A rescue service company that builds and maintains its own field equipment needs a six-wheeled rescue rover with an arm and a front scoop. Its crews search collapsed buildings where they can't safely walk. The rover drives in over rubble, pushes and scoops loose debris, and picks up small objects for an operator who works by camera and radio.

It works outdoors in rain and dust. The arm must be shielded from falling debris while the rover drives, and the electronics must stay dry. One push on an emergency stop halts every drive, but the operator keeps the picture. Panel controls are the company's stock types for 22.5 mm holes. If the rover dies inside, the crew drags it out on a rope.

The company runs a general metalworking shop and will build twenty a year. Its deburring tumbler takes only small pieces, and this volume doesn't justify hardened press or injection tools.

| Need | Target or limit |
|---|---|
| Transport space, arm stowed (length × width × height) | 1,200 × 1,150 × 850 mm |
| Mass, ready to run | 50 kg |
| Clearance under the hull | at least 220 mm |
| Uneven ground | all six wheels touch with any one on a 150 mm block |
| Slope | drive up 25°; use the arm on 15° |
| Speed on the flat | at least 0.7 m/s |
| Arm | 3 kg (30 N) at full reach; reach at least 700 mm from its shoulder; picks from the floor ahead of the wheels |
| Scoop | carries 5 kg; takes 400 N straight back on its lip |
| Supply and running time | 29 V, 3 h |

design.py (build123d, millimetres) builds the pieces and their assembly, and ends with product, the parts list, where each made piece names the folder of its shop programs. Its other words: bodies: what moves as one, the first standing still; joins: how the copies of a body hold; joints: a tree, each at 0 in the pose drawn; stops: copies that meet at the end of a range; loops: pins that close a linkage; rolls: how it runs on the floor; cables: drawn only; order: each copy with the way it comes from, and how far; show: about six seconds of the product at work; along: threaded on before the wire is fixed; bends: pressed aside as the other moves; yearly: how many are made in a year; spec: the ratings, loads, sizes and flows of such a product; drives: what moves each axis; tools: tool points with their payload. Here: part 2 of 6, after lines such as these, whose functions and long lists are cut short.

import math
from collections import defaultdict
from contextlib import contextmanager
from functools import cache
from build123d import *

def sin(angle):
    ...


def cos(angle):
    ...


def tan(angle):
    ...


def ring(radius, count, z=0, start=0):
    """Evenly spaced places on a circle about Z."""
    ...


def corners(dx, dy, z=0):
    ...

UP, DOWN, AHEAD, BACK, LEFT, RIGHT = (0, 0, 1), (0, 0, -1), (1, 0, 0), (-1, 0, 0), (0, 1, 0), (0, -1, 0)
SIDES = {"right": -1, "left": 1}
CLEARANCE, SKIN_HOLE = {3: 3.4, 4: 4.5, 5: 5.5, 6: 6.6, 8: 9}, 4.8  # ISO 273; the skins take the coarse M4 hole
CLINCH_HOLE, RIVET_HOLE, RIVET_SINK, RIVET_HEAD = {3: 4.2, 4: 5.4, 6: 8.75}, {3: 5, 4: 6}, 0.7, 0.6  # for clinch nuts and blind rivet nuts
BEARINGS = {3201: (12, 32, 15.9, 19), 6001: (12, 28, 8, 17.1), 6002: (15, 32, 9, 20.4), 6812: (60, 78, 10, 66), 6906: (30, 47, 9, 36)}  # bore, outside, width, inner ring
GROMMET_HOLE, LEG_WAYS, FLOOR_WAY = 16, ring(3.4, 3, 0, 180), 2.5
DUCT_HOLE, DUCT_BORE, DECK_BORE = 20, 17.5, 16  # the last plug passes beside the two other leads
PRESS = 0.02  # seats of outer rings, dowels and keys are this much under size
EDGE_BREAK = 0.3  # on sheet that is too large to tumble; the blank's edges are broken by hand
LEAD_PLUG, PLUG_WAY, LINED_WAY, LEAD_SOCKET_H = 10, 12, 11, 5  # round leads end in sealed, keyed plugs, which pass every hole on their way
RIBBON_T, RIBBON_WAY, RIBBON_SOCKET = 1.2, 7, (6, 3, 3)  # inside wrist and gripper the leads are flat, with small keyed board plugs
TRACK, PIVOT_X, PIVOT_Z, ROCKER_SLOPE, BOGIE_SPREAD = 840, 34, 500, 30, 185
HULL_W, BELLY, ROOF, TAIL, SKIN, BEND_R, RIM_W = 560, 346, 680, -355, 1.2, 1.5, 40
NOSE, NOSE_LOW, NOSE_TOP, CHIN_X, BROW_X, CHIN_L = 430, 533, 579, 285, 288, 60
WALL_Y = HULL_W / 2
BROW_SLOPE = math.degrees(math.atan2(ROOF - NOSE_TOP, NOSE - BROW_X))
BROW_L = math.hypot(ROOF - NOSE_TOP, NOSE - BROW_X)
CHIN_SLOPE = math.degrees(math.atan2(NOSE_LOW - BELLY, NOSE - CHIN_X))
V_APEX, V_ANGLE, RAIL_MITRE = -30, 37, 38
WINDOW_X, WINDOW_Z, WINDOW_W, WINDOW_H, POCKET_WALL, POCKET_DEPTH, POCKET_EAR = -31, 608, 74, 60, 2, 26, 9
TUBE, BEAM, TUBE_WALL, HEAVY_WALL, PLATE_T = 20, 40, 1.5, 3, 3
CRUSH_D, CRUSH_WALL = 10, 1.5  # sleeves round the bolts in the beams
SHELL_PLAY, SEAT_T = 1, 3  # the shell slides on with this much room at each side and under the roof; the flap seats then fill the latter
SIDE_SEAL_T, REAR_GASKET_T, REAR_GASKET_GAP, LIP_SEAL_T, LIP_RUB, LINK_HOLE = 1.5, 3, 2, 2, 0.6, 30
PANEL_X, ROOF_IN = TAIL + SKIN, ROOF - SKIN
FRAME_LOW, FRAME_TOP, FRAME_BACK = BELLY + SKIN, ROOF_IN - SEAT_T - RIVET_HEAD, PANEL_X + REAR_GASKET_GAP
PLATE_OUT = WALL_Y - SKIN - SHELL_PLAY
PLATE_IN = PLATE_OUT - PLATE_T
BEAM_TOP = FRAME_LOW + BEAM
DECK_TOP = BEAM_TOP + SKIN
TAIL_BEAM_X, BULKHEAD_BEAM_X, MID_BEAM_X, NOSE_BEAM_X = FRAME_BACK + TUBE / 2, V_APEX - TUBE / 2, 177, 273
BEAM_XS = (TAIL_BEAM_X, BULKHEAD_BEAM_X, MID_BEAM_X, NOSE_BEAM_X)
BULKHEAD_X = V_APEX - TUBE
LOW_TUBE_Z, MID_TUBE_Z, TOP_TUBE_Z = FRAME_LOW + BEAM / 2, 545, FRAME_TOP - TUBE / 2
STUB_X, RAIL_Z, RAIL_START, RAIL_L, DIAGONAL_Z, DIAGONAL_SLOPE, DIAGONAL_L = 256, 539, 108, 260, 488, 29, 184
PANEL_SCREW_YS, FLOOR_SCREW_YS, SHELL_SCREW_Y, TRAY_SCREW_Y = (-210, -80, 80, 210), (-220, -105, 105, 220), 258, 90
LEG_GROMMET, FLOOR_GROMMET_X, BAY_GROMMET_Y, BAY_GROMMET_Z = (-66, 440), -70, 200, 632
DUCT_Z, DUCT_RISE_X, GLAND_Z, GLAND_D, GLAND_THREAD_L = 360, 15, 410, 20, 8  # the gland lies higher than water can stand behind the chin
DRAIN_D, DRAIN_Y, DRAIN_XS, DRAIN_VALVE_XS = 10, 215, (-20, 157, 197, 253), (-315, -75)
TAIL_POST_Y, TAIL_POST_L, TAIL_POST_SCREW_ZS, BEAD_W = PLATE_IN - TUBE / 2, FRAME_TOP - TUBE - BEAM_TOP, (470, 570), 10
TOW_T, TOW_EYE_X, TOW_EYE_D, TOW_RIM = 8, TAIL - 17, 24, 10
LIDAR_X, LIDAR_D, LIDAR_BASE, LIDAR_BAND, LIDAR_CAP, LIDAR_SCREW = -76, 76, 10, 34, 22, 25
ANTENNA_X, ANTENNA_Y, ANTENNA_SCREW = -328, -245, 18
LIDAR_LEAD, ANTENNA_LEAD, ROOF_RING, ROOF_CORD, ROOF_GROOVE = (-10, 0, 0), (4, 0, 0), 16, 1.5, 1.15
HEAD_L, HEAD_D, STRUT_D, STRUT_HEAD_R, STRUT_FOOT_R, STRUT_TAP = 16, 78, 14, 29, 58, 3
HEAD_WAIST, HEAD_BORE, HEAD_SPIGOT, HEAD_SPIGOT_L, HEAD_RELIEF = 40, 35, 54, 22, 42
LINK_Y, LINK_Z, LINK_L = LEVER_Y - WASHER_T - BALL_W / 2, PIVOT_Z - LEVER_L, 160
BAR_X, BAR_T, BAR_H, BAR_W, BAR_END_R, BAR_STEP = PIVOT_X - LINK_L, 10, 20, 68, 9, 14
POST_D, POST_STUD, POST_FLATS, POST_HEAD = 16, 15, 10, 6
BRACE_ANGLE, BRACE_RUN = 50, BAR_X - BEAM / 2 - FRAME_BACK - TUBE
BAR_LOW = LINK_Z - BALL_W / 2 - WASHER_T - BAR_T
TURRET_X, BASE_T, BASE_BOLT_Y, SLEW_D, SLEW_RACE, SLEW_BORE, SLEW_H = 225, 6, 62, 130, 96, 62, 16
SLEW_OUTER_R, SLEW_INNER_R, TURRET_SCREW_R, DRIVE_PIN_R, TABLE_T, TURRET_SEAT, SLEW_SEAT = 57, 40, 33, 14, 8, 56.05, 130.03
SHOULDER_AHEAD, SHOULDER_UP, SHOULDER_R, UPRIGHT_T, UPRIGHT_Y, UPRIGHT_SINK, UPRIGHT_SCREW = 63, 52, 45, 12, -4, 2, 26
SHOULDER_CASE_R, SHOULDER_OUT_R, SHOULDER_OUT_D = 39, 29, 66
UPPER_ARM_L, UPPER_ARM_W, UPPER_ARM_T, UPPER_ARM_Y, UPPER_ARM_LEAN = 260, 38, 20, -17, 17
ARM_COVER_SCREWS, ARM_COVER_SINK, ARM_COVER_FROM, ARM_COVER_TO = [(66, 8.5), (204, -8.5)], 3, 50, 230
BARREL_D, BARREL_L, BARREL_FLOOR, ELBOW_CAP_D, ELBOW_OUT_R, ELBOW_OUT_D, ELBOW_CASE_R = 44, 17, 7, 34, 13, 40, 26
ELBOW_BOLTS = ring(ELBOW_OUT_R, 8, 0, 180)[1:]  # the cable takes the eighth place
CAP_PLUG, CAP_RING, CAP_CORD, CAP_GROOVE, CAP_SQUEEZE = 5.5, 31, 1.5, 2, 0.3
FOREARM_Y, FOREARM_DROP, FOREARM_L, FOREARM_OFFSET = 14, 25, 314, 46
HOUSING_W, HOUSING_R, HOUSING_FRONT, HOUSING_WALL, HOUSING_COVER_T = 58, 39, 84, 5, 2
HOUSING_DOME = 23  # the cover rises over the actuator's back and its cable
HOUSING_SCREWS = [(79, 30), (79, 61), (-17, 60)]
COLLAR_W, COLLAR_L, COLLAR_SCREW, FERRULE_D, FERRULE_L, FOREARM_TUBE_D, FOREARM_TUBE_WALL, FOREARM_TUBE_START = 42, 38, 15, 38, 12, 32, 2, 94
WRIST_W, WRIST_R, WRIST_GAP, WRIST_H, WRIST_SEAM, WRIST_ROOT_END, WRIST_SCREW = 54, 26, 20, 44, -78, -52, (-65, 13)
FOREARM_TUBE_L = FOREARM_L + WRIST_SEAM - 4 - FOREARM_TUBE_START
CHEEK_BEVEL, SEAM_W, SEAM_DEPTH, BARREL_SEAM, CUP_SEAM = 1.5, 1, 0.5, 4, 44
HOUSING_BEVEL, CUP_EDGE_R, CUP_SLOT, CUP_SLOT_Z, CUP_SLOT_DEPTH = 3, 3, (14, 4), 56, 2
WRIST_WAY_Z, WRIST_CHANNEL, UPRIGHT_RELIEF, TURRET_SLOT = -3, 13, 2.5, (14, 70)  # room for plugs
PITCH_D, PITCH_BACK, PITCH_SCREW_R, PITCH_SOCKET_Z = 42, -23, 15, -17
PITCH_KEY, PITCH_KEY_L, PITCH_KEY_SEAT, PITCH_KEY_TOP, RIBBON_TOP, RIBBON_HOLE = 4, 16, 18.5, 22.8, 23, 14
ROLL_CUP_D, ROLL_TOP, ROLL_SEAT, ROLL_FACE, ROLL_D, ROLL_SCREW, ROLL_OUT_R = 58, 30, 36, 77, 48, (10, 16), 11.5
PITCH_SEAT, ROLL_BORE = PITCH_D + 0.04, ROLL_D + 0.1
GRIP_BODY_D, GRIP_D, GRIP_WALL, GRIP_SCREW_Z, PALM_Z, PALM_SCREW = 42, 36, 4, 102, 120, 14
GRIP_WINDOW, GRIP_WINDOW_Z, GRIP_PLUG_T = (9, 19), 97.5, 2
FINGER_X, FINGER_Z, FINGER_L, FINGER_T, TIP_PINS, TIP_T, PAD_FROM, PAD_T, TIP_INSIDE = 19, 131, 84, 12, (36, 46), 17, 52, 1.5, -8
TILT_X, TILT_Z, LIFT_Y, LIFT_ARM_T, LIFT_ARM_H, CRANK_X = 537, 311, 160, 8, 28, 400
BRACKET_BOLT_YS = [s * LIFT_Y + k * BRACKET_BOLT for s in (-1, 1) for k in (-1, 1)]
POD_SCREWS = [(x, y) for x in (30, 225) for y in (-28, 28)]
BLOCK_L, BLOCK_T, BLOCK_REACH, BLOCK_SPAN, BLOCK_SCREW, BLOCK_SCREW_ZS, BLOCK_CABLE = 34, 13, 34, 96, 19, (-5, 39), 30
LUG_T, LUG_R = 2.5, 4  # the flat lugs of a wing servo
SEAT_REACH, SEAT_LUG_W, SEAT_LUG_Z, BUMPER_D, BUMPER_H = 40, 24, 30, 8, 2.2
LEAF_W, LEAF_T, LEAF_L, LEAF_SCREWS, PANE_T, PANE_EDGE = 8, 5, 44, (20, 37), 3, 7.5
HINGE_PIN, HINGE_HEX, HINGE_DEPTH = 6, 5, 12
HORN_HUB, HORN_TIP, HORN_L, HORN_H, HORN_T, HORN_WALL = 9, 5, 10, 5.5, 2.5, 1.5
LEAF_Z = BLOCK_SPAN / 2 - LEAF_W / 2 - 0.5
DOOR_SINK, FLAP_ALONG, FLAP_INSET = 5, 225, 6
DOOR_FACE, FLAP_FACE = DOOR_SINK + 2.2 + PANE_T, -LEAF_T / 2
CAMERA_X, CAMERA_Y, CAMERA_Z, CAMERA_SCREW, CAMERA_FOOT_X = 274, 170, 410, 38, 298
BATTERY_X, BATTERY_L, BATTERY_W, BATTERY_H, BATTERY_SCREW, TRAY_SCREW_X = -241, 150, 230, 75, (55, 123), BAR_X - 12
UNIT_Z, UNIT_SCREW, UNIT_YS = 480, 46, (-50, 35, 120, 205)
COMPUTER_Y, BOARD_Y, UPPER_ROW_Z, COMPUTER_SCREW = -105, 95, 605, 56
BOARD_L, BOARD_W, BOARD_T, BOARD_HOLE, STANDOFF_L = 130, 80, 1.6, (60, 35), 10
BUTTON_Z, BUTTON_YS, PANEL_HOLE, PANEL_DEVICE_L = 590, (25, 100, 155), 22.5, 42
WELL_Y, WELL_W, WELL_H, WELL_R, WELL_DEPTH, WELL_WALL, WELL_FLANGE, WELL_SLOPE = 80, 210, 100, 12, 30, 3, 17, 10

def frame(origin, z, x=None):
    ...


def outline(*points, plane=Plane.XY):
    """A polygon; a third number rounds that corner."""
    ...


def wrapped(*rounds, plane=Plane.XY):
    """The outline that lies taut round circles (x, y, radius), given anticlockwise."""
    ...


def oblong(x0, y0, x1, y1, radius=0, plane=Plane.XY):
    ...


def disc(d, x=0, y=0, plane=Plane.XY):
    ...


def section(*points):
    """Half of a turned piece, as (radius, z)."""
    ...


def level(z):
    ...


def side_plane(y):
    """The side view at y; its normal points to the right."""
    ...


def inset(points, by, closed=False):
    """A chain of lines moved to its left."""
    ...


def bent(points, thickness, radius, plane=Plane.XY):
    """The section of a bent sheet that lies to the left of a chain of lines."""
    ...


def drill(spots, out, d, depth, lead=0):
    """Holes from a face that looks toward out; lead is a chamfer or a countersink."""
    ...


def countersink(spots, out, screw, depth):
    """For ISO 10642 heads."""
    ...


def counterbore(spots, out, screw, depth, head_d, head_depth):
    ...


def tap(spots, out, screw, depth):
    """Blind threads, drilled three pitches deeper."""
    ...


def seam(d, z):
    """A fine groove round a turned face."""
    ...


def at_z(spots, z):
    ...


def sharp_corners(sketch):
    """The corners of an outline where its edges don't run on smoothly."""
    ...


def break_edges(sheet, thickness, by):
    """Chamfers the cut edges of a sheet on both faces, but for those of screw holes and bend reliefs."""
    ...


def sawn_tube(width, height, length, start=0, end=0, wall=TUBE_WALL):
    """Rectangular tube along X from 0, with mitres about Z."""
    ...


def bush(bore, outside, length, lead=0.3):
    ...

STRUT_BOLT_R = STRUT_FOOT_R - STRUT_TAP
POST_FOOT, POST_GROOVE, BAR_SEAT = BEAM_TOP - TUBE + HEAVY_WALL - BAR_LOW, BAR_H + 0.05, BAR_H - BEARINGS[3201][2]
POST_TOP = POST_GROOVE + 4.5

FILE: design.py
@cache
def make_differential_post():
    """It stands on the beam's lower wall, so that its nut can't crush the tube; the groove takes a DIN 6799 clip of 10.
    A spanner of 10 holds its hexagon while the nut is turned."""
    r, collar, top = BEARINGS[3201][0] / 2 - 0.005, BEAM_TOP - BAR_LOW + 0.1, POST_TOP
    with BuildPart() as post:
        revolve(section((0, POST_FOOT - POST_STUD), (3, POST_FOOT - POST_STUD), (4, POST_FOOT - POST_STUD + 1), (4, POST_FOOT), (POST_D / 2 - 0.03, POST_FOOT),
                        (POST_D / 2 - 0.03, collar), (9, collar), (9, BAR_SEAT), (r, BAR_SEAT),
                        (r, POST_GROOVE), (5, POST_GROOVE), (5, POST_GROOVE + 1.25), (r, POST_GROOVE + 1.25), (r, top), (0, top)), Axis.Z)
        with BuildSketch(level(top)):
            RegularPolygon(POST_FLATS / 2, 6, major_radius=False)
        extrude(amount=POST_HEAD)
        revolve(section((r - 1, top + POST_HEAD), (r, top + POST_HEAD - 1), (r, top + POST_HEAD)), Axis.Z, mode=Mode.SUBTRACT)
    return post.part


# ---------------------------------------------------------------- hull
def door_hinge(s):
    """The shut door's hinge, halfway down the brow."""
    normal = Vector(sin(BROW_SLOPE), 0, cos(BROW_SLOPE))
    middle = Vector((BROW_X + NOSE) / 2, s * (WALL_Y + BLOCK_T / 2), (ROOF + NOSE_TOP) / 2)
    return frame(middle - normal * DOOR_SINK, Vector(0, -s, 0).cross(normal), (0, -s, 0))


def flap_hinge(s):
    along, inward = Vector(cos(V_ANGLE), s * sin(V_ANGLE)), Vector(sin(V_ANGLE), -s * cos(V_ANGLE))
    return frame(Vector(V_APEX, 0, ROOF + BLOCK_T / 2) + along * FLAP_ALONG + inward * FLAP_INSET, inward.cross(Vector(UP)), inward)


def carried(place, spots):
    return [tuple((place * Pos(*spot)).position) for spot in spots]


LIE_FLAT = Rot(0, 0, -90)  # a flap's blocks lie on the roof
BLOCK_HOLES = [(BLOCK_T / 2, -BLOCK_SCREW, s * (BLOCK_SPAN / 2 + z)) for s in (-1, 1) for z in BLOCK_SCREW_ZS]
SERVO_LEAD = (BLOCK_T / 2, -BLOCK_CABLE, -BLOCK_SPAN / 2 - BLOCK_L / 2)
LIDAR_SCREWS = [(0, s * LIDAR_SCREW, 0) for s in (-1, 1)]
ANTENNA_SCREWS = [(4, s * ANTENNA_SCREW, 0) for s in (-1, 1)]
SHELL_SCREWS = [(x, s * SHELL_SCREW_Y, BELLY) for x in BEAM_XS for s in (-1, 1)]
FLOOR_SCREWS = [(x, y, BELLY) for x in BEAM_XS for y in FLOOR_SCREW_YS if abs(y) > LIFT_Y or x < 0]
BASE_BOLTS = [(x, s * BASE_BOLT_Y, BELLY) for x in (MID_BEAM_X, NOSE_BEAM_X) for s in (-1, 1)]
BRACKET_BOLTS = [(x, y, DECK_TOP) for x in (BULKHEAD_BEAM_X, NOSE_BEAM_X) for y in BRACKET_BOLT_YS]
DECK_SCREWS = [(x, s * TRAY_SCREW_Y, DECK_TOP) for x in (BULKHEAD_BEAM_X, MID_BEAM_X) for s in (-1, 1)]
TOW_BOLTS = [(TAIL_BEAM_X, s * BASE_BOLT_Y, BELLY) for s in (-1, 1)]
DRAINS, DRAIN_VALVES = [(x, s * DRAIN_Y, BELLY) for x in DRAIN_XS for s in (-1, 1)], [(x, 0, BELLY) for x in DRAIN_VALVE_XS]
BEAM_DRAINS = [(x, s * y, BELLY) for x, y in zip(BEAM_XS[1:], (BASE_BOLT_Y, FLOOR_SCREW_YS[2], FLOOR_SCREW_YS[2])) for s in (-1, 1)]  # under their unused holes
TRAY_SCREWS = [(x, s * TRAY_SCREW_Y, BEAM_TOP + SKIN) for x in (TAIL_BEAM_X, TRAY_SCREW_X) for s in (-1, 1)]
CAMERA_FEET = [(CAMERA_FOOT_X, CAMERA_Y + s * CAMERA_SCREW, DECK_TOP) for s in (-1, 1)]
CAMERA_LEAD, DUCT_RISE = (CAMERA_X - 42, CAMERA_Y, DECK_TOP), (DUCT_RISE_X, 0, DECK_TOP)
BULKHEAD_SCREWS = [(y, z, SKIN) for y in PANEL_SCREW_YS[::3] for z in (LOW_TUBE_Z, MID_TUBE_Z, TOP_TUBE_Z)]
REAR_SCREWS = [(y, z, SKIN) for y in PANEL_SCREW_YS for z in (LOW_TUBE_Z, TOP_TUBE_Z)]
REAR_SCREWS += [(s * TAIL_POST_Y, z, SKIN) for s in (-1, 1) for z in TAIL_POST_SCREW_ZS]
WELL_SCREWS, WELL_ON_PANEL = corners(WELL_W / 2 + WELL_FLANGE - 6, WELL_H / 2 - WELL_R), Pos(-WELL_Y, BUTTON_Z)
UNIT_SCREWS, COMPUTER_SCREWS = [(0, s * UNIT_SCREW, 0) for s in (-1, 1)], [(s * COMPUTER_SCREW, 0, 0) for s in (-1, 1)]
UNIT_NUTS = [spot for y in UNIT_YS for spot in carried(Pos(-y, UNIT_Z), UNIT_SCREWS)] + carried(Pos(-COMPUTER_Y, UPPER_ROW_Z), COMPUTER_SCREWS)
POD_NUTS = [(x, s * LIFT_Y + y, FRAME_LOW) for x, y in POD_SCREWS for s in (-1, 1)]
BATTERY_NUTS = carried(Pos(BATTERY_X, 0, BEAM_TOP), corners(*BATTERY_SCREW))


def pivot_ring(radius, y, start=0):
    return [(PIVOT_X + x, y, PIVOT_Z + z) for x, z, _ in ring(radius, 3, 0, start)]


@cache
def make_hull_shell(edge_break=EDGE_BREAK):
    """One blank: roof, both sides, and rims along the belly and round the nose."""
    bend = SKIN + BEND_R
    edge = [(TAIL, BELLY), (CHIN_X, BELLY), (NOSE, NOSE_LOW), (NOSE, NOSE_TOP), (BROW_X, ROOF), (TAIL, ROOF)]
    wall = inset(edge, bend)
    with BuildPart() as shell:
        extrude(outline(*wall, plane=side_plane(WALL_Y)), SKIN)
        for k, (a, b) in enumerate(zip(wall, wall[1:])):
            start, run = Vector(a[0], WALL_Y, a[1]), Vector(b[0] - a[0], 0, b[1] - a[1])
            relief_a, relief_b = 0.8 * (k > 0), 0.8 * (k < 4)
            across = Plane(start + run.normalized() * relief_a, x_dir=(0, -1, 0), z_dir=-run)
            extrude(bent([(0, 1), (0, -bend), (WALL_Y if k == 4 else RIM_W, -bend)], SKIN, BEND_R, across), relief_a + relief_b - run.length)
        extrude(outline((V_APEX, 0), (BROW_X, 0), (BROW_X, (BROW_X - V_APEX) * tan(V_ANGLE)), plane=level(ROOF - SKIN)), SKIN, mode=Mode.SUBTRACT)
        with BuildSketch(side_plane(WALL_Y)):
            with Locations((WINDOW_X, WINDOW_Z)):
                RectangleRounded(WINDOW_W, WINDOW_H, 2)
        extrude(amount=SKIN, mode=Mode.SUBTRACT)
        drill([(PIVOT_X, WALL_Y, PIVOT_Z)], LEFT, HEAD_SPIGOT + 2, SKIN)
        drill(pivot_ring(STRUT_FOOT_R - 0.4, WALL_Y), LEFT, STRUT_D + 4, SKIN)  # the struts stand on the frame, not on the skin
        drill([(LEG_GROMMET[0], WALL_Y, LEG_GROMMET[1])], LEFT, GROMMET_HOLE, SKIN)
        drill(carried(door_hinge(1), BLOCK_HOLES), LEFT, CLINCH_HOLE[3], SKIN)
        drill(carried(flap_hinge(1) * LIE_FLAT, BLOCK_HOLES), UP, CLEARANCE[3] + 0.2, SKIN)
        mirror(about=Plane.XZ)
        drill(SHELL_SCREWS, DOWN, SKIN_HOLE, SKIN)
        for s in SIDES.values():
            for hinge in (door_hinge(s), flap_hinge(s) * LIE_FLAT):  # for a servo's plug
                extrude(oblong(-5.5, -3.2, 5.5, 3.2, 1, Plane(hinge * frame(SERVO_LEAD, AHEAD, UP))), SKIN, mode=Mode.SUBTRACT)
        drill(carried(Pos(LIDAR_X, 0, ROOF), LIDAR_SCREWS), UP, CLEARANCE[4], SKIN)
        drill(carried(Pos(ANTENNA_X, ANTENNA_Y, ROOF), ANTENNA_SCREWS), UP, CLEARANCE[3], SKIN)
        drill(carried(Pos(LIDAR_X, 0, ROOF), [LIDAR_LEAD]) + carried(Pos(ANTENNA_X, ANTENNA_Y, ROOF), [ANTENNA_LEAD]), UP, PLUG_WAY, SKIN)
        break_edges(shell, SKIN, edge_break)
    return shell.part


@cache
def make_floor_pan(edge_break=EDGE_BREAK):
    """Open holes drain the arm's bay and the beams in it; the electrics' bay has two one-way valves."""
    chin = (CHIN_X + CHIN_L * cos(CHIN_SLOPE), BELLY + CHIN_L * sin(CHIN_SLOPE))
    with BuildPart() as pan:
        extrude(bent([(TAIL, BELLY), (CHIN_X, BELLY), chin], SKIN, BEND_R, Plane.XZ), WALL_Y - RIM_W - 0.3, both=True)
        break_edges(pan, SKIN, edge_break)
        drill(FLOOR_SCREWS, DOWN, SKIN_HOLE, SKIN)
        drill(BASE_BOLTS + TOW_BOLTS + BEAM_DRAINS + at_z(BRACKET_BOLTS, BELLY), DOWN, CLEARANCE[6], SKIN)
        drill(DRAINS, DOWN, DRAIN_D, SKIN)
        drill(POD_NUTS, UP, CLINCH_HOLE[4], SKIN)
        drill([(FLOOR_GROMMET_X, s * LIFT_Y, BELLY) for s in (-1, 1)] + DRAIN_VALVES, DOWN, GROMMET_HOLE, SKIN)
    return pan.part


@cache
def make_deck():
    half, (slot, reach) = PLATE_IN - TUBE - 1, TURRET_SLOT
    with BuildPart() as deck:
        extrude(oblong(BULKHEAD_X + 0.5, -half, CHIN_X + (BEAM_TOP - BELLY) / tan(CHIN_SLOPE) - 3, half, 3, level(BEAM_TOP)), SKIN)
        drill([(TURRET_X, 0, DECK_TOP)], UP, 76, SKIN)
        # the turret is plugged in above the deck and lowered with its plug on; the arm's base covers the slot
        extrude(oblong(TURRET_X - slot / 2, -reach, TURRET_X + slot / 2, 0, 3, level(BEAM_TOP)), SKIN, mode=Mode.SUBTRACT)
        drill(BRACKET_BOLTS + at_z(BASE_BOLTS, DECK_TOP), UP, CLEARANCE[6], SKIN)
        drill(DECK_SCREWS, UP, SKIN_HOLE, SKIN)
        drill(CAMERA_FEET, UP, CLINCH_HOLE[4], SKIN)
        drill([CAMERA_LEAD, DUCT_RISE], UP, DUCT_HOLE, SKIN)
    return deck.part


NOTCH_Y, CAMERA_LEAD_Y, POCKET_HALF = PLATE_OUT - POCKET_DEPTH - 22, PLATE_OUT - POCKET_DEPTH - 8, WINDOW_H / 2 + POCKET_WALL


@cache
def make_bulkhead():
    """With its gasket, its gland and the links' seals it shuts the electrics off from the arm's bay; x points to the right and y up."""
    half, notch, low, high = PLATE_IN - 2, NOTCH_Y, WINDOW_Z - POCKET_HALF - 2, WINDOW_Z + POCKET_HALF + 2
    edge = [(half, FRAME_LOW + 1), (half, low), (notch, low, 3), (notch, high, 3), (half, high), (half, FRAME_TOP - 0.5)]
    with BuildPart() as part:
        extrude(outline(*edge, *[(-x, *rest) for x, *rest in edge[::-1]]), SKIN)
        drill(BULKHEAD_SCREWS, UP, SKIN_HOLE, SKIN)
        drill([(s * LINK_Y, LINK_Z + 3, SKIN) for s in (-1, 1)], UP, LINK_HOLE, SKIN)
        drill([(s * BAY_GROMMET_Y, BAY_GROMMET_Z, SKIN) for s in (-1, 1)], UP, GROMMET_HOLE, SKIN)
        drill([(0, GLAND_Z, SKIN)], UP, GLAND_D + 0.3, SKIN)
        drill(UNIT_NUTS, DOWN, CLINCH_HOLE[4], SKIN)
        drill(carried(Pos(-BOARD_Y, UPPER_ROW_Z, SKIN), corners(*BOARD_HOLE)), UP, CLINCH_HOLE[3], SKIN)
    return part.part


@cache
def make_bulkhead_gasket():
    """A lip round the bulkhead that rubs on floor, side plates, camera pockets and roof; it is slit at the cameras' leads."""
    side, pocket, low = PLATE_IN + LIP_RUB, PLATE_OUT - POCKET_DEPTH + LIP_RUB, FRAME_LOW - LIP_RUB
    inner, near, far = PLATE_IN - 11, POCKET_HALF - LIP_RUB, POCKET_HALF + 10
    with BuildPart() as gasket:
        with BuildSketch():
            add(outline((0, low), (side, low), (side, WINDOW_Z - near), (pocket, WINDOW_Z - near), (pocket, WINDOW_Z + near), (side, WINDOW_Z + near),
                        (side, ROOF_IN + LIP_RUB), (0, ROOF_IN + LIP_RUB), (0, TOP_TUBE_Z + 4.5), (inner, TOP_TUBE_Z + 4.5, 4), (inner, WINDOW_Z + far, 4),
                        (NOTCH_Y - 8, WINDOW_Z + far, 4), (NOTCH_Y - 8, WINDOW_Z - far, 4), (inner, WINDOW_Z - far, 4), (inner, low + 11, 4), (0, low + 11)))
            add(disc(3, CAMERA_LEAD_Y, WINDOW_Z), mode=Mode.SUBTRACT)
            mirror(about=Plane.YZ)
        extrude(amount=LIP_SEAL_T)
    return gasket.part


@cache
def make_link_seal():
    """Two of these lips close a link's hole; the rod slides through them and rises in the slit between them."""
    reach = LINK_HOLE / 2 + 6
    with BuildPart() as lip:
        with BuildSketch():
            add(outline((0, -reach), (reach, -reach, 6), (reach, reach + 3, 6), (0, reach + 3)))
            Circle(3, mode=Mode.SUBTRACT)
        extrude(amount=LIP_SEAL_T / 2, both=True)
    return lip.part


@cache
def make_side_seal():
    """It closes the gap between side plate and skin, in the bulkhead's plane and round the window; x is forward and y up."""
    with BuildPart() as seal:
        with BuildSketch():
            add(oblong(BULKHEAD_X - 4, FRAME_LOW + 2, BULKHEAD_X + 10, FRAME_TOP - 2))
            with Locations((WINDOW_X, WINDOW_Z)):
                RectangleRounded(WINDOW_W + 20, WINDOW_H + 20, 6)
                RectangleRounded(WINDOW_W + 1, WINDOW_H + 1, 2, mode=Mode.SUBTRACT)
        extrude(amount=SIDE_SEAL_T)
    return seal.part


@cache
def make_tail_bead():
    """Adhesive sealant, gunned between the tail's hoop and the shell, whose raw edge it seals and holds; x points to the right and y up."""
    with BuildPart() as bead:
        with BuildSketch():
            add(oblong(SKIN - WALL_Y, FRAME_LOW, WALL_Y - SKIN, ROOF_IN, BEND_R))
            add(oblong(-PLATE_IN, FRAME_LOW - 1, PLATE_IN, FRAME_TOP), mode=Mode.SUBTRACT)
            add(oblong(-PLATE_OUT, FRAME_LOW + 2, PLATE_OUT, FRAME_TOP - 2), mode=Mode.SUBTRACT)
        extrude(amount=-BEAD_W)
    return bead.part


@cache
def make_rear_gasket():
    """Screws along all four sides of the panel squeeze it by a third, on the hoop of beam, posts and top tube and on the bead round it."""
    with BuildPart() as gasket:
        with BuildSketch():
            add(oblong(SKIN - WALL_Y, FRAME_LOW, WALL_Y - SKIN, ROOF_IN, BEND_R))
            add(oblong(TUBE - PLATE_IN, LOW_TUBE_Z + TUBE / 2, PLATE_IN - TUBE, TOP_TUBE_Z - TUBE / 2, 6), mode=Mode.SUBTRACT)
        extrude(amount=-REAR_GASKET_T)
        drill(at_z(REAR_SCREWS, 0), UP, SKIN_HOLE, REAR_GASKET_T)
    return gasket.part


def well_mouth(more=0, plane=Plane.XY):
    return oblong(-WELL_W / 2 - more, -WELL_H / 2 - more, WELL_W / 2 + more, WELL_H / 2 + more, WELL_R + more, plane)


@cache
def make_switch_well():
    """It sinks stop button, main switch and charging socket behind the panel's face, where a palm reaches them but a wall does not. z = 0 is that face."""
    with BuildPart() as well:
        extrude(well_mouth(WELL_WALL), -WELL_DEPTH - WELL_WALL, taper=WELL_SLOPE)
        extrude(well_mouth(WELL_FLANGE), WELL_WALL)
        extrude(well_mouth(plane=level(WELL_WALL)), -WELL_DEPTH - WELL_WALL, taper=WELL_SLOPE, mode=Mode.SUBTRACT)
        drill([(WELL_Y - y, 0, -WELL_DEPTH) for y in BUTTON_YS], UP, PANEL_HOLE, WELL_WALL)
        drill(WELL_SCREWS, DOWN, SKIN_HOLE, WELL_WALL)
    return well.part


@cache
def make_tow_eye():
    """A rope on it drags the rover out with its brakes on, which takes about 400 N."""
    (x, right, _), (_, left, _) = TOW_BOLTS
    with BuildPart() as eye:
        extrude(wrapped((x, left, TOW_RIM), (TOW_EYE_X, 0, TOW_EYE_D / 2 + TOW_RIM), (x, right, TOW_RIM), plane=level(BELLY)), -TOW_T)
        drill([(TOW_EYE_X, 0, BELLY)], UP, TOW_EYE_D, TOW_T)
        drill(TOW_BOLTS, UP, 6, TOW_T)
    return eye.part


@cache
def make_rear_panel(edge_break=EDGE_BREAK):
    """It has no vents: the 30 W of the electrics leave through the hull's 0.6 square metres of aluminium. x points to the right and y up."""
    half = WALL_Y - SKIN - 0.5
    with BuildPart() as panel:
        extrude(oblong(-half, FRAME_LOW + 0.5, half, ROOF_IN - 0.5, 3), SKIN)
        break_edges(panel, SKIN, edge_break)
        drill(REAR_SCREWS, UP, SKIN_HOLE, SKIN)
        extrude(well_mouth(WELL_WALL + 0.4, Plane(WELL_ON_PANEL)), SKIN, mode=Mode.SUBTRACT)
        drill(carried(WELL_ON_PANEL, WELL_SCREWS), DOWN, CLINCH_HOLE[4], SKIN)
    return panel.part


@cache
def make_battery_tray():
    half, lips_end = BATTERY_SCREW[1] + 14, BATTERY_X + BATTERY_L / 2
    with BuildPart() as tray:
        extrude(bent([(-half, BEAM_TOP + 16), (-half, BEAM_TOP), (half, BEAM_TOP), (half, BEAM_TOP + 16)], SKIN, BEND_R, Plane.YZ.offset(FRAME_BACK + 1)),
                lips_end - FRAME_BACK - 1)
        extrude(oblong(lips_end - 10, 16 - half, TRAY_SCREW_X + 8, half - 16, 4, level(BEAM_TOP)), SKIN)
        extrude(oblong(BATTERY_X - 55, -70, BATTERY_X + 55, 70, 12, level(BEAM_TOP)), SKIN, mode=Mode.SUBTRACT)
        extrude(oblong(BAR_X - 20, -20, BAR_X, 20, 4, level(BEAM_TOP)), SKIN, mode=Mode.SUBTRACT)
        drill(TRAY_SCREWS, UP, SKIN_HOLE, SKIN)
        drill(at_z(TOW_BOLTS, BEAM_TOP), DOWN, CLEARANCE[6], SKIN)
        drill(BATTERY_NUTS, DOWN, CLINCH_HOLE[4], SKIN)
    return tray.part


# ---------------------------------------------------------------- welded frame
@cache
def make_side_plate():
    """x is forward and y up."""
    low, top, front, post = FRAME_LOW + 2, FRAME_TOP - 2, NOSE_BEAM_X + TUBE / 2, WINDOW_X + WINDOW_W / 2 + 12
    with BuildPart() as plate:
        with BuildSketch():
            add(outline((FRAME_BACK, low), (front, low), (front, 422, 5), (232, 422, 5), (232, BEAM_TOP, 5), (135, BEAM_TOP, 8), (135, 505, 8), (152, 520),
                        (152, 560), (162, 592, 10),
                        (STUB_X + TUBE, 648), (STUB_X + TUBE, top), (250, top), (212, 640, 20), (post, 570, 5), (post, top), (FRAME_BACK, top)))
            tail = FRAME_BACK + TUBE + 2
            add(outline((tail, 368, 8), (-168, 368, 8), (-156, 392, 8), (-92, 392, 8), (-92, top - 18, 8), (tail, top - 18, 8)), mode=Mode.SUBTRACT)
            add(oblong(-80, 402, BULKHEAD_X - 5, 520, 8), mode=Mode.SUBTRACT)
            add(oblong(10, 366, 118, 418, 8), mode=Mode.SUBTRACT)
            add(oblong(STUB_X + 12, 655, STUB_X + 30, 666, 3), mode=Mode.SUBTRACT)  # room for a door hinge's nut
            with Locations((WINDOW_X, WINDOW_Z)):
                RectangleRounded(WINDOW_W + 2 * POCKET_WALL + 0.6, WINDOW_H + 2 * POCKET_WALL + 0.6, 3, mode=Mode.SUBTRACT)
        extrude(amount=PLATE_T)
        pivot = Pos(PIVOT_X, PIVOT_Z, PLATE_T)
        drill(carried(pivot, [(0, 0, 0)]), UP, HEAD_SPIGOT + 1, PLATE_T)
        drill(carried(pivot, ring(STRUT_BOLT_R, 3)), UP, CLEARANCE[5], PLATE_T)
    return plate.part


def across(ys, y, z):
    """Places on a cross member, whose x runs from the right side plate to the left."""
    return [(PLATE_IN + along, y, z) for along in ys]

@cache
def make_floor_beam():
    with BuildPart() as beam:
        add(sawn_tube(TUBE, BEAM, 2 * PLATE_IN))
        drill(across((*FLOOR_SCREW_YS, -SHELL_SCREW_Y, SHELL_SCREW_Y), 0, -BEAM / 2), DOWN, RIVET_HOLE[4], TUBE_WALL, RIVET_SINK)
        drill(across((-TRAY_SCREW_Y, TRAY_SCREW_Y), 0, BEAM / 2), UP, RIVET_HOLE[4], TUBE_WALL, RIVET_SINK)
        drill(across(PANEL_SCREW_YS, TUBE / 2, 0), LEFT, RIVET_HOLE[4], TUBE_WALL, RIVET_SINK)
        counterbore(across((*BRACKET_BOLT_YS, -BASE_BOLT_Y, BASE_BOLT_Y), 0, BEAM / 2), UP, 6, BEAM, CRUSH_D + 0.2, TUBE_WALL + 1)
        drill(across((0,), TUBE / 2, DUCT_Z - LOW_TUBE_Z), LEFT, DUCT_HOLE, TUBE)
    return beam.part


@cache
def make_crush_sleeve():
    """It stands on a beam's lower wall and ends flush with the upper."""
    return bush(CRUSH_D - 2 * CRUSH_WALL, CRUSH_D, BEAM - TUBE_WALL, lead=0)


@cache
def make_cross_tube():
    with BuildPart() as tube:
        add(sawn_tube(TUBE, TUBE, 2 * PLATE_IN))
        drill(across(PANEL_SCREW_YS, TUBE / 2, 0), LEFT, RIVET_HOLE[4], TUBE_WALL, RIVET_SINK)
    return tube.part


@cache
def make_differential_beam():
    with BuildPart() as beam:
        add(sawn_tube(BEAM, TUBE, 2 * PLATE_IN, wall=HEAVY_WALL))
        drill(across((0,), 0, TUBE / 2), UP, POST_D, HEAVY_WALL)
        drill(across((0,), 0, TUBE / 2), UP, 8.5, TUBE)
        drill(across((-TRAY_SCREW_Y, TRAY_SCREW_Y), BAR_X - TRAY_SCREW_X, TUBE / 2), UP, RIVET_HOLE[4], HEAVY_WALL, RIVET_SINK)
    return beam.part


BRACE_L = BRACE_RUN / cos(BRACE_ANGLE)


@cache
def make_brace():
    """Two of these lead the push of the differential's post from the middle of its beam into the corners of the tail."""
    return sawn_tube(TUBE, TUBE, BRACE_L, BRACE_ANGLE, BRACE_ANGLE)


@cache
def make_tail_post():
    with BuildPart() as post:
        add(sawn_tube(TUBE, TUBE, TAIL_POST_L))
        drill([(z - BEAM_TOP, 0, TUBE / 2) for z in TAIL_POST_SCREW_ZS], UP, RIVET_HOLE[4], TUBE_WALL, RIVET_SINK)
    return post.part


ROOF_BAR_L = (STUB_X - V_APEX) / cos(V_ANGLE)
STUB_START = (STUB_X + TUBE / 2 - V_APEX) * tan(V_ANGLE)


@cache
def make_roof_bar():
    with BuildPart() as bar:
        add(sawn_tube(TUBE, TUBE, ROOF_BAR_L, V_ANGLE, V_ANGLE))
        drill([(FLAP_ALONG + z - TUBE / 2 * tan(V_ANGLE), BLOCK_SCREW - FLAP_INSET - TUBE / 2, TUBE / 2) for _, _, z in BLOCK_HOLES], UP, RIVET_HOLE[3], TUBE)
    return bar.part


@cache
def make_corner_stub():
    return sawn_tube(TUBE, TUBE, PLATE_IN - STUB_START, -V_ANGLE)


@cache
def make_nose_rail():
    return sawn_tube(BEAM, TUBE, RAIL_L, 0, RAIL_MITRE)


@cache
def make_diagonal():
    return sawn_tube(TUBE, TUBE, DIAGONAL_L, wall=HEAVY_WALL)


# ---------------------------------------------------------------- sensors' holders and covers
SIDE_CAMERA_SCREWS = [(s * 12, 0, 0) for s in (-1, 1)]


@cache
def make_camera_pocket():
    with BuildPart() as pocket:
        with BuildSketch():
            RectangleRounded(WINDOW_W + 2 * POCKET_WALL, WINDOW_H + 2 * POCKET_WALL, 3.5)
        extrude(amount=POCKET_DEPTH)
        with BuildSketch(level(POCKET_DEPTH - PLATE_T)):  # ears that are glued to the side plate
            RectangleRounded(WINDOW_W + 2 * (POCKET_WALL + POCKET_EAR), WINDOW_H - 10, 3)
        extrude(amount=-POCKET_WALL)
        with BuildSketch(level(POCKET_WALL)):
            RectangleRounded(WINDOW_W, WINDOW_H, 2)
        extrude(amount=POCKET_DEPTH, mode=Mode.SUBTRACT)
        drill([(0, 0, 0)], DOWN, 14.5, POCKET_WALL)
        drill(SIDE_CAMERA_SCREWS, DOWN, CLEARANCE[3], POCKET_WALL)
    return pocket.part


@cache
def make_camera_bracket():
    """z = 0 is the camera's underside."""
    foot, riser = DECK_TOP - CAMERA_Z, 14
    with BuildPart() as bracket:
        extrude(bent([(-16, -2), (riser, -2), (riser, foot), (CAMERA_FOOT_X - CAMERA_X + 7, foot)], 2, 2, Plane.XZ), 50, both=True)
        drill([(0, s * CAMERA_SCREW, 0) for s in (-1, 1)], UP, CLEARANCE[3], 2)
        drill([(CAMERA_FOOT_X - CAMERA_X, s * CAMERA_SCREW, foot) for s in (-1, 1)], DOWN, SKIN_HOLE, 2)
    return bracket.part


PANE_HOLES = [(x, s * LEAF_Z, PANE_T) for x in LEAF_SCREWS for s in (-1, 1)]


@cache
def make_nose_door():
    with BuildPart() as door:
        extrude(oblong(PANE_EDGE, 2 - BROW_L / 2, WALL_Y + BLOCK_T / 2 - 1.5, BROW_L / 2 - 2, 2), PANE_T)
        drill(PANE_HOLES, UP, CLEARANCE[3], PANE_T)
    return door.part


@cache
def make_roof_flap():
    """y runs forward along the hinge."""
    side, gap = FLAP_INSET + PANE_EDGE, 1.5
    back = (side * cos(V_ANGLE) + gap) / sin(V_ANGLE)
    length = (BROW_X - V_APEX - gap - side * sin(V_ANGLE)) / cos(V_ANGLE) - back
    tip = (PANE_EDGE + length * sin(V_ANGLE) * cos(V_ANGLE), back - FLAP_ALONG + length * cos(V_ANGLE) ** 2, 2)
    with BuildPart() as flap:
        extrude(outline((PANE_EDGE, back - FLAP_ALONG, 2), tip, (PANE_EDGE, back - FLAP_ALONG + length, 2)), PANE_T)
        drill(PANE_HOLES, UP, CLEARANCE[3], PANE_T)
    return flap.part


def hinge_leaf(face):
    """face: how far the pane's outer face lies above the hinge's axis."""
    with BuildPart() as leaf:
        with BuildSketch() as plan:
            Circle(5)
            add(oblong(0, face, LEAF_L, face + LEAF_T, 1))
            if face > 0:
                add(outline((-4, 0), (4, 0), (4, face + LEAF_T), (0, face + LEAF_T, 1)))
            fillet([v for v in sharp_corners(plan) if v.X > 0], 2.5)
            RegularPolygon(HINGE_HEX / 2 + 0.025, 6, major_radius=False, mode=Mode.SUBTRACT)
        extrude(amount=LEAF_W / 2, both=True)
        drill([(x, face, 0) for x in LEAF_SCREWS], RIGHT, 3, LEAF_T)
    return leaf.part


def horn_outline(more=0, plane=Plane.XY):
    return wrapped((0, 0, HORN_HUB / 2 + more), (0, HORN_L, HORN_TIP / 2 + more), plane=plane)


def driven_leaf(face):
    """The servo's horn lies in its pocket, and one screw draws both on the spline."""
    top, tip = face + LEAF_T, HORN_TIP / 2 + HORN_WALL
    with BuildPart() as leaf:
        with BuildSketch() as plan:
            add(wrapped((0, 0, HORN_HUB / 2 + HORN_WALL), (0, max(HORN_L, top - tip), tip)))
            add(outline((0, face), (LEAF_L, face, 1), (LEAF_L, top, 1), (0, top)))
            fillet(sharp_corners(plan), 2.5)
        extrude(amount=LEAF_W / 2, both=True)
        extrude(horn_outline(0.03, level(-LEAF_W / 2)), HORN_H, mode=Mode.SUBTRACT)
        drill([(0, 0, LEAF_W / 2)], UP, CLEARANCE[3], LEAF_W)
        drill([(x, face, 0) for x in LEAF_SCREWS], RIGHT, 3, LEAF_T)
    return leaf.part


@cache
def make_driven_door_leaf():
    return driven_leaf(DOOR_FACE)


@cache
def make_driven_flap_leaf():
    return driven_leaf(FLAP_FACE)


@cache
def make_door_leaf():
    return hinge_leaf(DOOR_FACE)


@cache
def make_flap_leaf():
    return hinge_leaf(FLAP_FACE)


def hinge_body(way):
    foot, (near, far) = BLOCK_T / 2, BLOCK_SCREW_ZS
    with BuildPart() as block:
        extrude(wrapped((0, 0, foot), (-foot, -BLOCK_REACH, 0), (foot, -BLOCK_REACH, 0)), way * BLOCK_L)
        extrude(wrapped((-BLOCK_SCREW, way * near, LUG_R), (-BLOCK_SCREW, way * far, LUG_R), plane=Plane.YZ.offset(foot)), -LUG_T)
        drill([(foot, -BLOCK_SCREW, way * z) for z in BLOCK_SCREW_ZS], AHEAD, CLEARANCE[3], LUG_T)
        drill([(0, 0, 0)], (0, 0, -way), HINGE_PIN + 0.3, HINGE_DEPTH + 0.5)
    return block.part


@cache
def make_flap_seat():
    """A strip between roof and roof bar, whose two lugs carry the shut flap on rubber; x points over the opening and y along the hinge."""
    back, edge, half = -BLOCK_SCREW - 7, -FLAP_INSET - 1, BLOCK_SPAN / 2 + BLOCK_SCREW_ZS[1] + 7
    lugs = [corner for z in (-SEAT_LUG_Z, SEAT_LUG_Z) for near, far in [(z - SEAT_LUG_W / 2, z + SEAT_LUG_W / 2)]
            for corner in ((edge, near, 3), (SEAT_REACH, near, 5), (SEAT_REACH, far, 5), (edge, far, 3))]
    with BuildPart() as seat:
        extrude(outline((back, half, 2), (back, -half, 2), (edge, -half, 2), *lugs, (edge, half, 2)), SEAT_T)
        drill([(y, z, 0) for _, y, z in BLOCK_HOLES], DOWN, CLEARANCE[3] + 0.2, SEAT_T)
    return seat.part


@cache
def make_hinge_block():
    return hinge_body(1)


@cache
def make_hinge_pin():
    """Its hexagon sits in the leaf, its round end turns in the block."""
    r = HINGE_PIN / 2
    with BuildPart() as pin:
        revolve(section((0, -0.5), (r, -0.5), (r, HINGE_DEPTH - 0.3), (r - 0.3, HINGE_DEPTH), (0, HINGE_DEPTH)), Axis.Z)
        with BuildSketch(level(-0.5)):
            RegularPolygon(HINGE_HEX / 2, 6, major_radius=False)
        extrude(amount=-LEAF_W)
    return pin.part


@cache
def make_control_board():
    with BuildPart() as board:
        extrude(oblong(-BOARD_L / 2, -BOARD_W / 2, BOARD_L / 2, BOARD_W / 2), BOARD_T)
        drill(corners(*BOARD_HOLE), DOWN, 3.2, BOARD_T)
    return board.part


# ---------------------------------------------------------------- arm
UPRIGHT_MID = UPRIGHT_Y - UPRIGHT_T / 2
UPRIGHT_SCREWS = [(s * UPRIGHT_SCREW, UPRIGHT_MID, 0) for s in (-1, 1)]
RECESS = 1  # an output flange sits this deep in its link


@cache
def make_arm_base():
    with BuildPart() as base:
        extrude(oblong(-SLEW_D / 2 - 3, -BASE_BOLT_Y - 10, SLEW_D / 2 + 3, BASE_BOLT_Y + 10, 14), BASE_T + RECESS)
        drill([(0, 0, BASE_T + RECESS)], UP, SLEW_SEAT, RECESS)  # it centres the slewing ring on the actuator
        drill([(0, 0, BASE_T)], UP, TURRET_SEAT, BASE_T)
        countersink(ring(TURRET_SCREW_R, 6, BASE_T, 30), UP, 3, BASE_T)
        drill(ring(SLEW_OUTER_R, 6, BASE_T, 30), UP, 5, BASE_T)
        drill(at_z(carried(Pos(-TURRET_X, 0), BASE_BOLTS), BASE_T + RECESS), UP, 6, BASE_T + RECESS)
    return base.part


@cache
def make_turntable():
    with BuildPart() as table:
        extrude(disc(SLEW_RACE), TABLE_T)
        extrude(oblong(-SLEW_RACE, UPRIGHT_Y - UPRIGHT_T - 0.05, SLEW_RACE, UPRIGHT_Y + 0.05, plane=level(TABLE_T)), -UPRIGHT_SINK, mode=Mode.SUBTRACT)
        drill([(0, 0, TABLE_T)], UP, LINED_WAY, TABLE_T)
        drill(ring(DRIVE_PIN_R, 2, TABLE_T), UP, 5 - PRESS, TABLE_T)
        drill(ring(SLEW_INNER_R, 4, TABLE_T, 45), UP, CLEARANCE[5], TABLE_T)  # the two dowels alone centre it
        countersink(UPRIGHT_SCREWS, DOWN, 5, TABLE_T)
    return table.part


@cache
def make_shoulder_upright():
    """About the shoulder's axis; z = 0 is the face that the actuator is screwed to."""
    foot = TABLE_T - UPRIGHT_SINK - SHOULDER_UP
    with BuildPart() as upright:
        extrude(wrapped((0, 0, SHOULDER_R), (-SHOULDER_AHEAD - 40, foot + 24, 0), (-SHOULDER_AHEAD - 40, foot, 0), (-SHOULDER_AHEAD + 44, foot, 0)), UPRIGHT_T)
        drill([(0, 0, 0)], DOWN, SHOULDER_OUT_D + 3, UPRIGHT_T, lead=0.5)
        drill(ring(SHOULDER_CASE_R, 6), DOWN, 4, UPRIGHT_T)
        # a groove over the turntable's hole lets the plug pass
        extrude(oblong(-SHOULDER_AHEAD - PLUG_WAY / 2, foot, -SHOULDER_AHEAD + PLUG_WAY / 2, SHOULDER_R), UPRIGHT_RELIEF, mode=Mode.SUBTRACT)
        tap([(x - SHOULDER_AHEAD, foot, UPRIGHT_T / 2) for x, _, _ in UPRIGHT_SCREWS], RIGHT, 5, 12)
    return upright.part


@cache
def make_upper_arm():
    """x runs from the shoulder to the elbow; z = 0 is the face toward the actuators."""
    half = UPPER_ARM_W / 2
    ribs = [x for x, _ in ARM_COVER_SCREWS]
    with BuildPart() as arm:
        with BuildSketch() as plan:
            Circle(SHOULDER_R - 1)
            add(oblong(0, -half, UPPER_ARM_L, half))
            with Locations((UPPER_ARM_L, 0)):
                Circle(BARREL_D / 2)
            fillet([v for v in plan.vertices() if abs(abs(v.Y) - half) < 0.01], 12)
        extrude(amount=UPPER_ARM_T)
        drill([(0, 0, 0)], DOWN, SHOULDER_OUT_D + 0.05, RECESS)
        drill([(UPPER_ARM_L, 0, 0)], DOWN, ELBOW_OUT_D + 0.05, RECESS)
        extrude(oblong(ARM_COVER_FROM, 3 - half, ARM_COVER_TO, half - 3, 5), ARM_COVER_SINK, mode=Mode.SUBTRACT)
        extrude(oblong(ribs[0] + 5, 4.5 - half, ribs[1] - 5, half - 4.5, 5), UPPER_ARM_T - 3, mode=Mode.SUBTRACT)
        extrude(wrapped((0, 0, 3.25), (UPPER_ARM_L, 0, 3.25)), UPPER_ARM_T - 5, mode=Mode.SUBTRACT)  # cable way
        drill([(0, 0, UPPER_ARM_T)], UP, ELBOW_CAP_D, CAP_PLUG + 0.5, lead=0.3)
        counterbore(ring(SHOULDER_OUT_R, 12, UPPER_ARM_T, 15), UP, 4, UPPER_ARM_T, 7.5, 2)
        drill(carried(Pos(UPPER_ARM_L, 0), at_z(ELBOW_BOLTS, UPPER_ARM_T)), UP, CLEARANCE[4], UPPER_ARM_T)
        drill([(UPPER_ARM_L, 0, UPPER_ARM_T)], UP, 14, UPPER_ARM_T)
        tap(at_z(ARM_COVER_SCREWS, ARM_COVER_SINK), DOWN, 3, 6)
    return arm.part


@cache
def make_arm_cover():
    half = UPPER_ARM_W / 2 - 3.3
    with BuildPart() as cover:
        extrude(oblong(ARM_COVER_FROM + 0.3, -half, ARM_COVER_TO - 0.3, half, 5), SKIN)
        drill(at_z(ARM_COVER_SCREWS, 0), DOWN, CLEARANCE[3], SKIN)
    return cover.part


@cache
def make_elbow_barrel():
    with BuildPart() as barrel:
        revolve(section((0, -1.5), (6.5, -1.5), (6.97, -1), (6.97, 0), (BARREL_D / 2, 0), (BARREL_D / 2, BARREL_L - 1), (BARREL_D / 2 - 1, BARREL_L),
                        (0, BARREL_L)), Axis.Z)
        seam(BARREL_D, BARREL_SEAM)
        drill([(0, 0, BARREL_L)], UP, ELBOW_CAP_D, BARREL_L - BARREL_FLOOR, lead=0.3)
        drill(at_z(ELBOW_BOLTS, BARREL_FLOOR), UP, CLEARANCE[4], BARREL_FLOOR)
    return barrel.part


@cache
def make_elbow_cap():
    """An O-ring holds it, so that it can be prised off the elbow's bolts; a second one closes the cable's way at the shoulder."""
    r, root, near, far = ELBOW_CAP_D / 2 - 0.05, ELBOW_CAP_D / 2 - CAP_CORD + CAP_SQUEEZE, (CAP_GROOVE - CAP_PLUG) / 2, (-CAP_GROOVE - CAP_PLUG) / 2
    with BuildPart() as cap:
        revolve(section((0, -CAP_PLUG), (r - 0.4, -CAP_PLUG), (r, 0.8 - CAP_PLUG), (r, far), (root, far), (root, near), (r, near), (r, 0), (r + 0.85, 0),
                        (r + 0.85, 1), (r - 1.15, 3), (0, 3)), Axis.Z)
    return cap.part


HOUSING_TOP = FOREARM_OFFSET + COLLAR_W / 2
HOUSING_PLAN = ((0, 0, HOUSING_R), (HOUSING_FRONT, FOREARM_OFFSET - COLLAR_W / 2 - 3, 0), (HOUSING_FRONT, HOUSING_TOP, 0), (-20, HOUSING_TOP - 4, 4))
COLLAR_AT = frame((HOUSING_FRONT, FOREARM_OFFSET, 0), AHEAD, LEFT)


@cache
def make_elbow_housing():
    """About the elbow's axis; x runs along the forearm, z toward the upper arm."""
    half = HOUSING_W / 2
    with BuildPart() as housing:
        extrude(wrapped(*HOUSING_PLAN), half, both=True)
        chamfer(housing.edges().group_by(Axis.Z)[-1], HOUSING_BEVEL)
        extrude(wrapped((0, 0, HOUSING_R - 3), (HOUSING_FRONT - 18.5, 22, 8.5), (HOUSING_FRONT - 18.5, HOUSING_TOP - 11.5, 8.5), (-4, HOUSING_TOP - 11.5, 8.5),
                        plane=level(-half)), HOUSING_W - HOUSING_WALL, mode=Mode.SUBTRACT)
        drill([(0, 0, half)], UP, ELBOW_OUT_D + 3, HOUSING_WALL)
        countersink(ring(ELBOW_CASE_R, 6, half), UP, 3, HOUSING_WALL)
        tap(at_z(HOUSING_SCREWS, -half), DOWN, 3, 7)
        drill(carried(COLLAR_AT, [(0, 0, 0)]), AHEAD, 18, 20)
        drill(carried(COLLAR_AT, corners(COLLAR_SCREW, COLLAR_SCREW)), AHEAD, 4, 18)
    return housing.part


@cache
def make_elbow_cover():
    """z = 0 is its outer face, where the screws bear."""
    wall = HOUSING_COVER_T
    with BuildPart() as cover:
        extrude(wrapped((0, 0, HOUSING_R - 0.5), (56, 28, 14)), -HOUSING_DOME + wall)
        fillet(cover.edges().group_by(Axis.Z)[0], 6)
        extrude(wrapped(*HOUSING_PLAN), wall)
        extrude(wrapped((0, 0, HOUSING_R - 0.5 - wall), (56, 28, 14 - wall), plane=level(wall)), wall - HOUSING_DOME, mode=Mode.SUBTRACT)
        fillet(cover.faces().filter_by(Plane.XY).sort_by(Axis.Z)[1].edges(), 6 - wall)
        drill(at_z(HOUSING_SCREWS, 0), DOWN, CLEARANCE[3], wall)
    return cover.part


@cache
def make_forearm_collar():
    with BuildPart() as collar:
        extrude(oblong(-COLLAR_W / 2, -COLLAR_W / 2, COLLAR_W / 2, COLLAR_W / 2, 4), COLLAR_L - FERRULE_L)
        extrude(disc(FERRULE_D), COLLAR_L)
        extrude(disc(17.9), -2)
        drill([(0, 0, COLLAR_L)], UP, FOREARM_TUBE_D + 0.2, COLLAR_L + HOUSING_FRONT - FOREARM_TUBE_START, lead=0.5)
        drill([(0, 0, COLLAR_L)], UP, 12, COLLAR_L + 2)
        counterbore(corners(COLLAR_SCREW, COLLAR_SCREW, COLLAR_L), UP, 4, COLLAR_L, 8, COLLAR_L - 22)
    return collar.part


@cache
def make_forearm_tube():
    return bush(FOREARM_TUBE_D - 2 * FOREARM_TUBE_WALL, FOREARM_TUBE_D, FOREARM_TUBE_L, lead=0)


WRIST_SCREWS = [(WRIST_SCREW[0], s * WRIST_SCREW[1]) for s in (-1, 1)]


@cache
def make_wrist_root():
    """About the wrist's axis."""
    half, back, floor, way = WRIST_H / 2, WRIST_SEAM - 12, WRIST_SEAM - 4, WRIST_CHANNEL / 2
    with BuildPart() as root:
        extrude(oblong(back, -half, WRIST_SEAM, half), WRIST_W / 2, both=True)
        extrude(oblong(WRIST_SEAM, -half, WRIST_ROOT_END, half), WRIST_GAP / 2, both=True)
        extrude(disc(FERRULE_D, plane=Plane.YZ.offset(back)), -FERRULE_L)
        chamfer(root.edges().sort_by(Axis.X)[0], CHEEK_BEVEL)
        drill([(back - FERRULE_L, 0, 0)], BACK, FOREARM_TUBE_D + 0.2, floor - back + FERRULE_L, lead=0.5)
        # the plug goes straight through, and its lead is then laid aside into the left cheek
        drill([(floor, 0, WRIST_WAY_Z)], BACK, PLUG_WAY, WRIST_ROOT_END - floor, lead=1)
        extrude(wrapped((WRIST_SEAM + way + 0.5, 0, way), (WRIST_ROOT_END, 0, way), plane=level(WRIST_WAY_Z + way)), -WRIST_GAP, mode=Mode.SUBTRACT)
        drill(at_z(WRIST_SCREWS, WRIST_GAP / 2), UP, 4, WRIST_GAP)
    return root.part


def wrist_cheek(holds_case):
    """z runs outward from the wrist's middle."""
    inside, outside = WRIST_GAP / 2, WRIST_W / 2
    with BuildPart() as cheek:
        extrude(wrapped((0, 0, WRIST_R), (WRIST_SEAM, WRIST_H / 2, 0), (WRIST_SEAM, -WRIST_H / 2, 0), plane=level(inside)), outside - inside)
        chamfer(cheek.edges().group_by(Axis.Z)[-1], CHEEK_BEVEL)
        countersink(at_z(WRIST_SCREWS, outside), UP, 4, outside - inside)
        if holds_case:
            drill([(0, 0, inside)], DOWN, PITCH_D + 0.1, -PITCH_BACK - inside, lead=0.5)
            extrude(wrapped((WRIST_SEAM + 9, 0, PLUG_WAY / 2), (-10, 0, PLUG_WAY / 2), plane=level(inside)), -PITCH_BACK - inside,
                    mode=Mode.SUBTRACT)  # for the pitch unit's socket, its plug and the lead
            countersink(ring(PITCH_SCREW_R, 3, outside), UP, 3, outside + PITCH_BACK)
        else:
            drill([(0, 0, inside)], DOWN, PITCH_D + 1.5, 10, lead=0.5)
            drill([(0, 0, inside + 10)], DOWN, 12, 4.5, lead=0.3)
    return cheek.part


@cache
def make_right_wrist_cheek():
    return wrist_cheek(False)


@cache
def make_left_wrist_cheek():
    return wrist_cheek(True)


@cache
def make_wrist_tongue():
    """z runs along the tool from the wrist's axis. A key passes the pitch torque, with 25 MPa at the peak; two screws only keep it on the barrel."""
    with BuildPart() as tongue:
        with BuildSketch(Plane.XZ) as blade:
            add(wrapped((0, 0, WRIST_R), (18, ROLL_TOP + 1, 0), (-18, ROLL_TOP + 1, 0)))
            add(oblong(-24, ROLL_TOP, 24, ROLL_TOP + 2))
            fillet([v for v in blade.vertices() if abs(v.Y - ROLL_TOP) < 0.01 and abs(v.X) < 20], 4)
        extrude(amount=WRIST_GAP / 2 - 0.5, both=True)
        revolve(section((0, ROLL_TOP), (ROLL_CUP_D / 2, ROLL_TOP, CUP_EDGE_R), (ROLL_CUP_D / 2, ROLL_FACE - 1), (0, ROLL_FACE - 1)), Axis.Z)
        seam(ROLL_CUP_D, CUP_SEAM)
        with BuildSketch(side_plane(ROLL_CUP_D / 2)):
            with Locations((0, CUP_SLOT_Z)):
                SlotOverall(*CUP_SLOT)
        extrude(amount=CUP_SLOT_DEPTH, mode=Mode.SUBTRACT)
        drill([(0, 0.5 - WRIST_GAP / 2, 0)], RIGHT, PITCH_SEAT, WRIST_GAP, lead=0.5)
        drill([(0, 0, ROLL_FACE - 1)], UP, ROLL_BORE, ROLL_FACE - 1 - ROLL_SEAT, lead=0.5)
        extrude(oblong(-PITCH_KEY / 2, -PITCH_KEY_TOP, PITCH_KEY / 2, 0, plane=Plane.XZ), WRIST_GAP, both=True, mode=Mode.SUBTRACT)
        # the barrel's ribbon is plugged on the roll unit through this hole before either goes in, then runs in the groove and folds into the hole
        drill([(0, 0, ROLL_SEAT)], UP, RIBBON_HOLE, ROLL_SEAT)
        extrude(oblong(-RIBBON_WAY / 2, 0, RIBBON_WAY / 2, RIBBON_TOP, plane=Plane.XZ), WRIST_GAP, both=True, mode=Mode.SUBTRACT)
        countersink(corners(*ROLL_SCREW, ROLL_TOP), DOWN, 3, ROLL_SEAT - ROLL_TOP)
        for s in (-1, 1):
            countersink([(s * WRIST_R * cos(30), 0, -WRIST_R * sin(30))], (s * cos(30), 0, -sin(30)), 3, 8)
    return tongue.part


def grip_window(more=0, plane=Plane.XY):
    x, y = (size / 2 + more for size in GRIP_WINDOW)
    return oblong(-x, GRIP_WINDOW_Z - y, x, GRIP_WINDOW_Z + y, 2.5 + more, plane)


@cache
def make_window_plug():
    """It shuts the window through which the grip actuator is plugged in."""
    with BuildPart() as plug:
        extrude(grip_window(0.25), GRIP_PLUG_T)
    return plug.part


@cache
def make_gripper_body():
    r = GRIP_BODY_D / 2
    with BuildPart() as body:
        revolve(section((0, ROLL_FACE), (r - 0.5, ROLL_FACE), (r, ROLL_FACE + 0.5), (r, PALM_Z - 0.2), (0, PALM_Z - 0.2)), Axis.Z)
        drill([(0, 0, PALM_Z - 0.2)], UP, GRIP_D + 0.1, PALM_Z - 0.2 - ROLL_FACE - GRIP_WALL, lead=0.5)
        drill([(0, 0, ROLL_FACE)], DOWN, 8, GRIP_WALL)
        countersink(ring(ROLL_OUT_R, 4, ROLL_FACE + GRIP_WALL, 45), UP, 3, GRIP_WALL)
        for s in (-1, 1):
            countersink([(s * r, 0, GRIP_SCREW_Z)], (s, 0, 0), 3, 5)
        extrude(grip_window(plane=Plane.XZ), -r, mode=Mode.SUBTRACT)
    return body.part


@cache
def make_palm():
    half, depth, reach = FINGER_T / 2 + 3.5, FINGER_Z - PALM_Z + 6, FINGER_X + 7
    with BuildPart() as palm:
        with BuildSketch(level(PALM_Z)) as foot:
            Circle(GRIP_D / 2)
            RectangleRounded(2 * reach, 2 * half, 3)
            fillet([v for v in foot.vertices() if abs(v.X) < GRIP_D / 2 and abs(abs(v.Y) - half) < 0.01], 4.5)
        extrude(amount=3)
        extrude(oblong(-reach, -half, reach, half, 3, level(PALM_Z)), depth)
        extrude(oblong(-2 * reach, -FINGER_T / 2 - 0.1, 2 * reach, FINGER_T / 2 + 0.1, plane=level(PALM_Z + 3)), depth, mode=Mode.SUBTRACT)
        drill([(0, 0, PALM_Z)], DOWN, 11, 3)
        countersink([(0, s * PALM_SCREW, PALM_Z + 3) for s in (-1, 1)], UP, 3, 3)
        drill([(s * FINGER_X, half, FINGER_Z) for s in (-1, 1)], LEFT, 4 - PRESS, 2 * half)
    return palm.part


@cache
def make_finger_link():
    """About its pivot; x points away from the other finger, y toward the tip. Its slotted lever takes the actuator's pin."""
    with BuildPart() as link:
        extrude(wrapped((0, 0, 6.5), (6, TIP_PINS[1] + 4, 0), (-6, TIP_PINS[1] + 4, 0)), FINGER_T / 2, both=True)
        extrude(outline((0, -6.5), (0, 12), (-6.35, 12), (-6.35, 6, 3.5), (-FINGER_X - 4, 4.5), (-FINGER_X - 4, -4.5), plane=level(0.1)), 3)
        extrude(wrapped((-FINGER_X - 8, 0, 1.53), (-FINGER_X + 1, 0, 1.53)), 4, mode=Mode.SUBTRACT)
        drill([(0, 0, FINGER_T / 2)], UP, 4.05, FINGER_T)
        drill([(0, y, FINGER_T / 2) for y in TIP_PINS], UP, 3 - PRESS, FINGER_T)
    return link.part
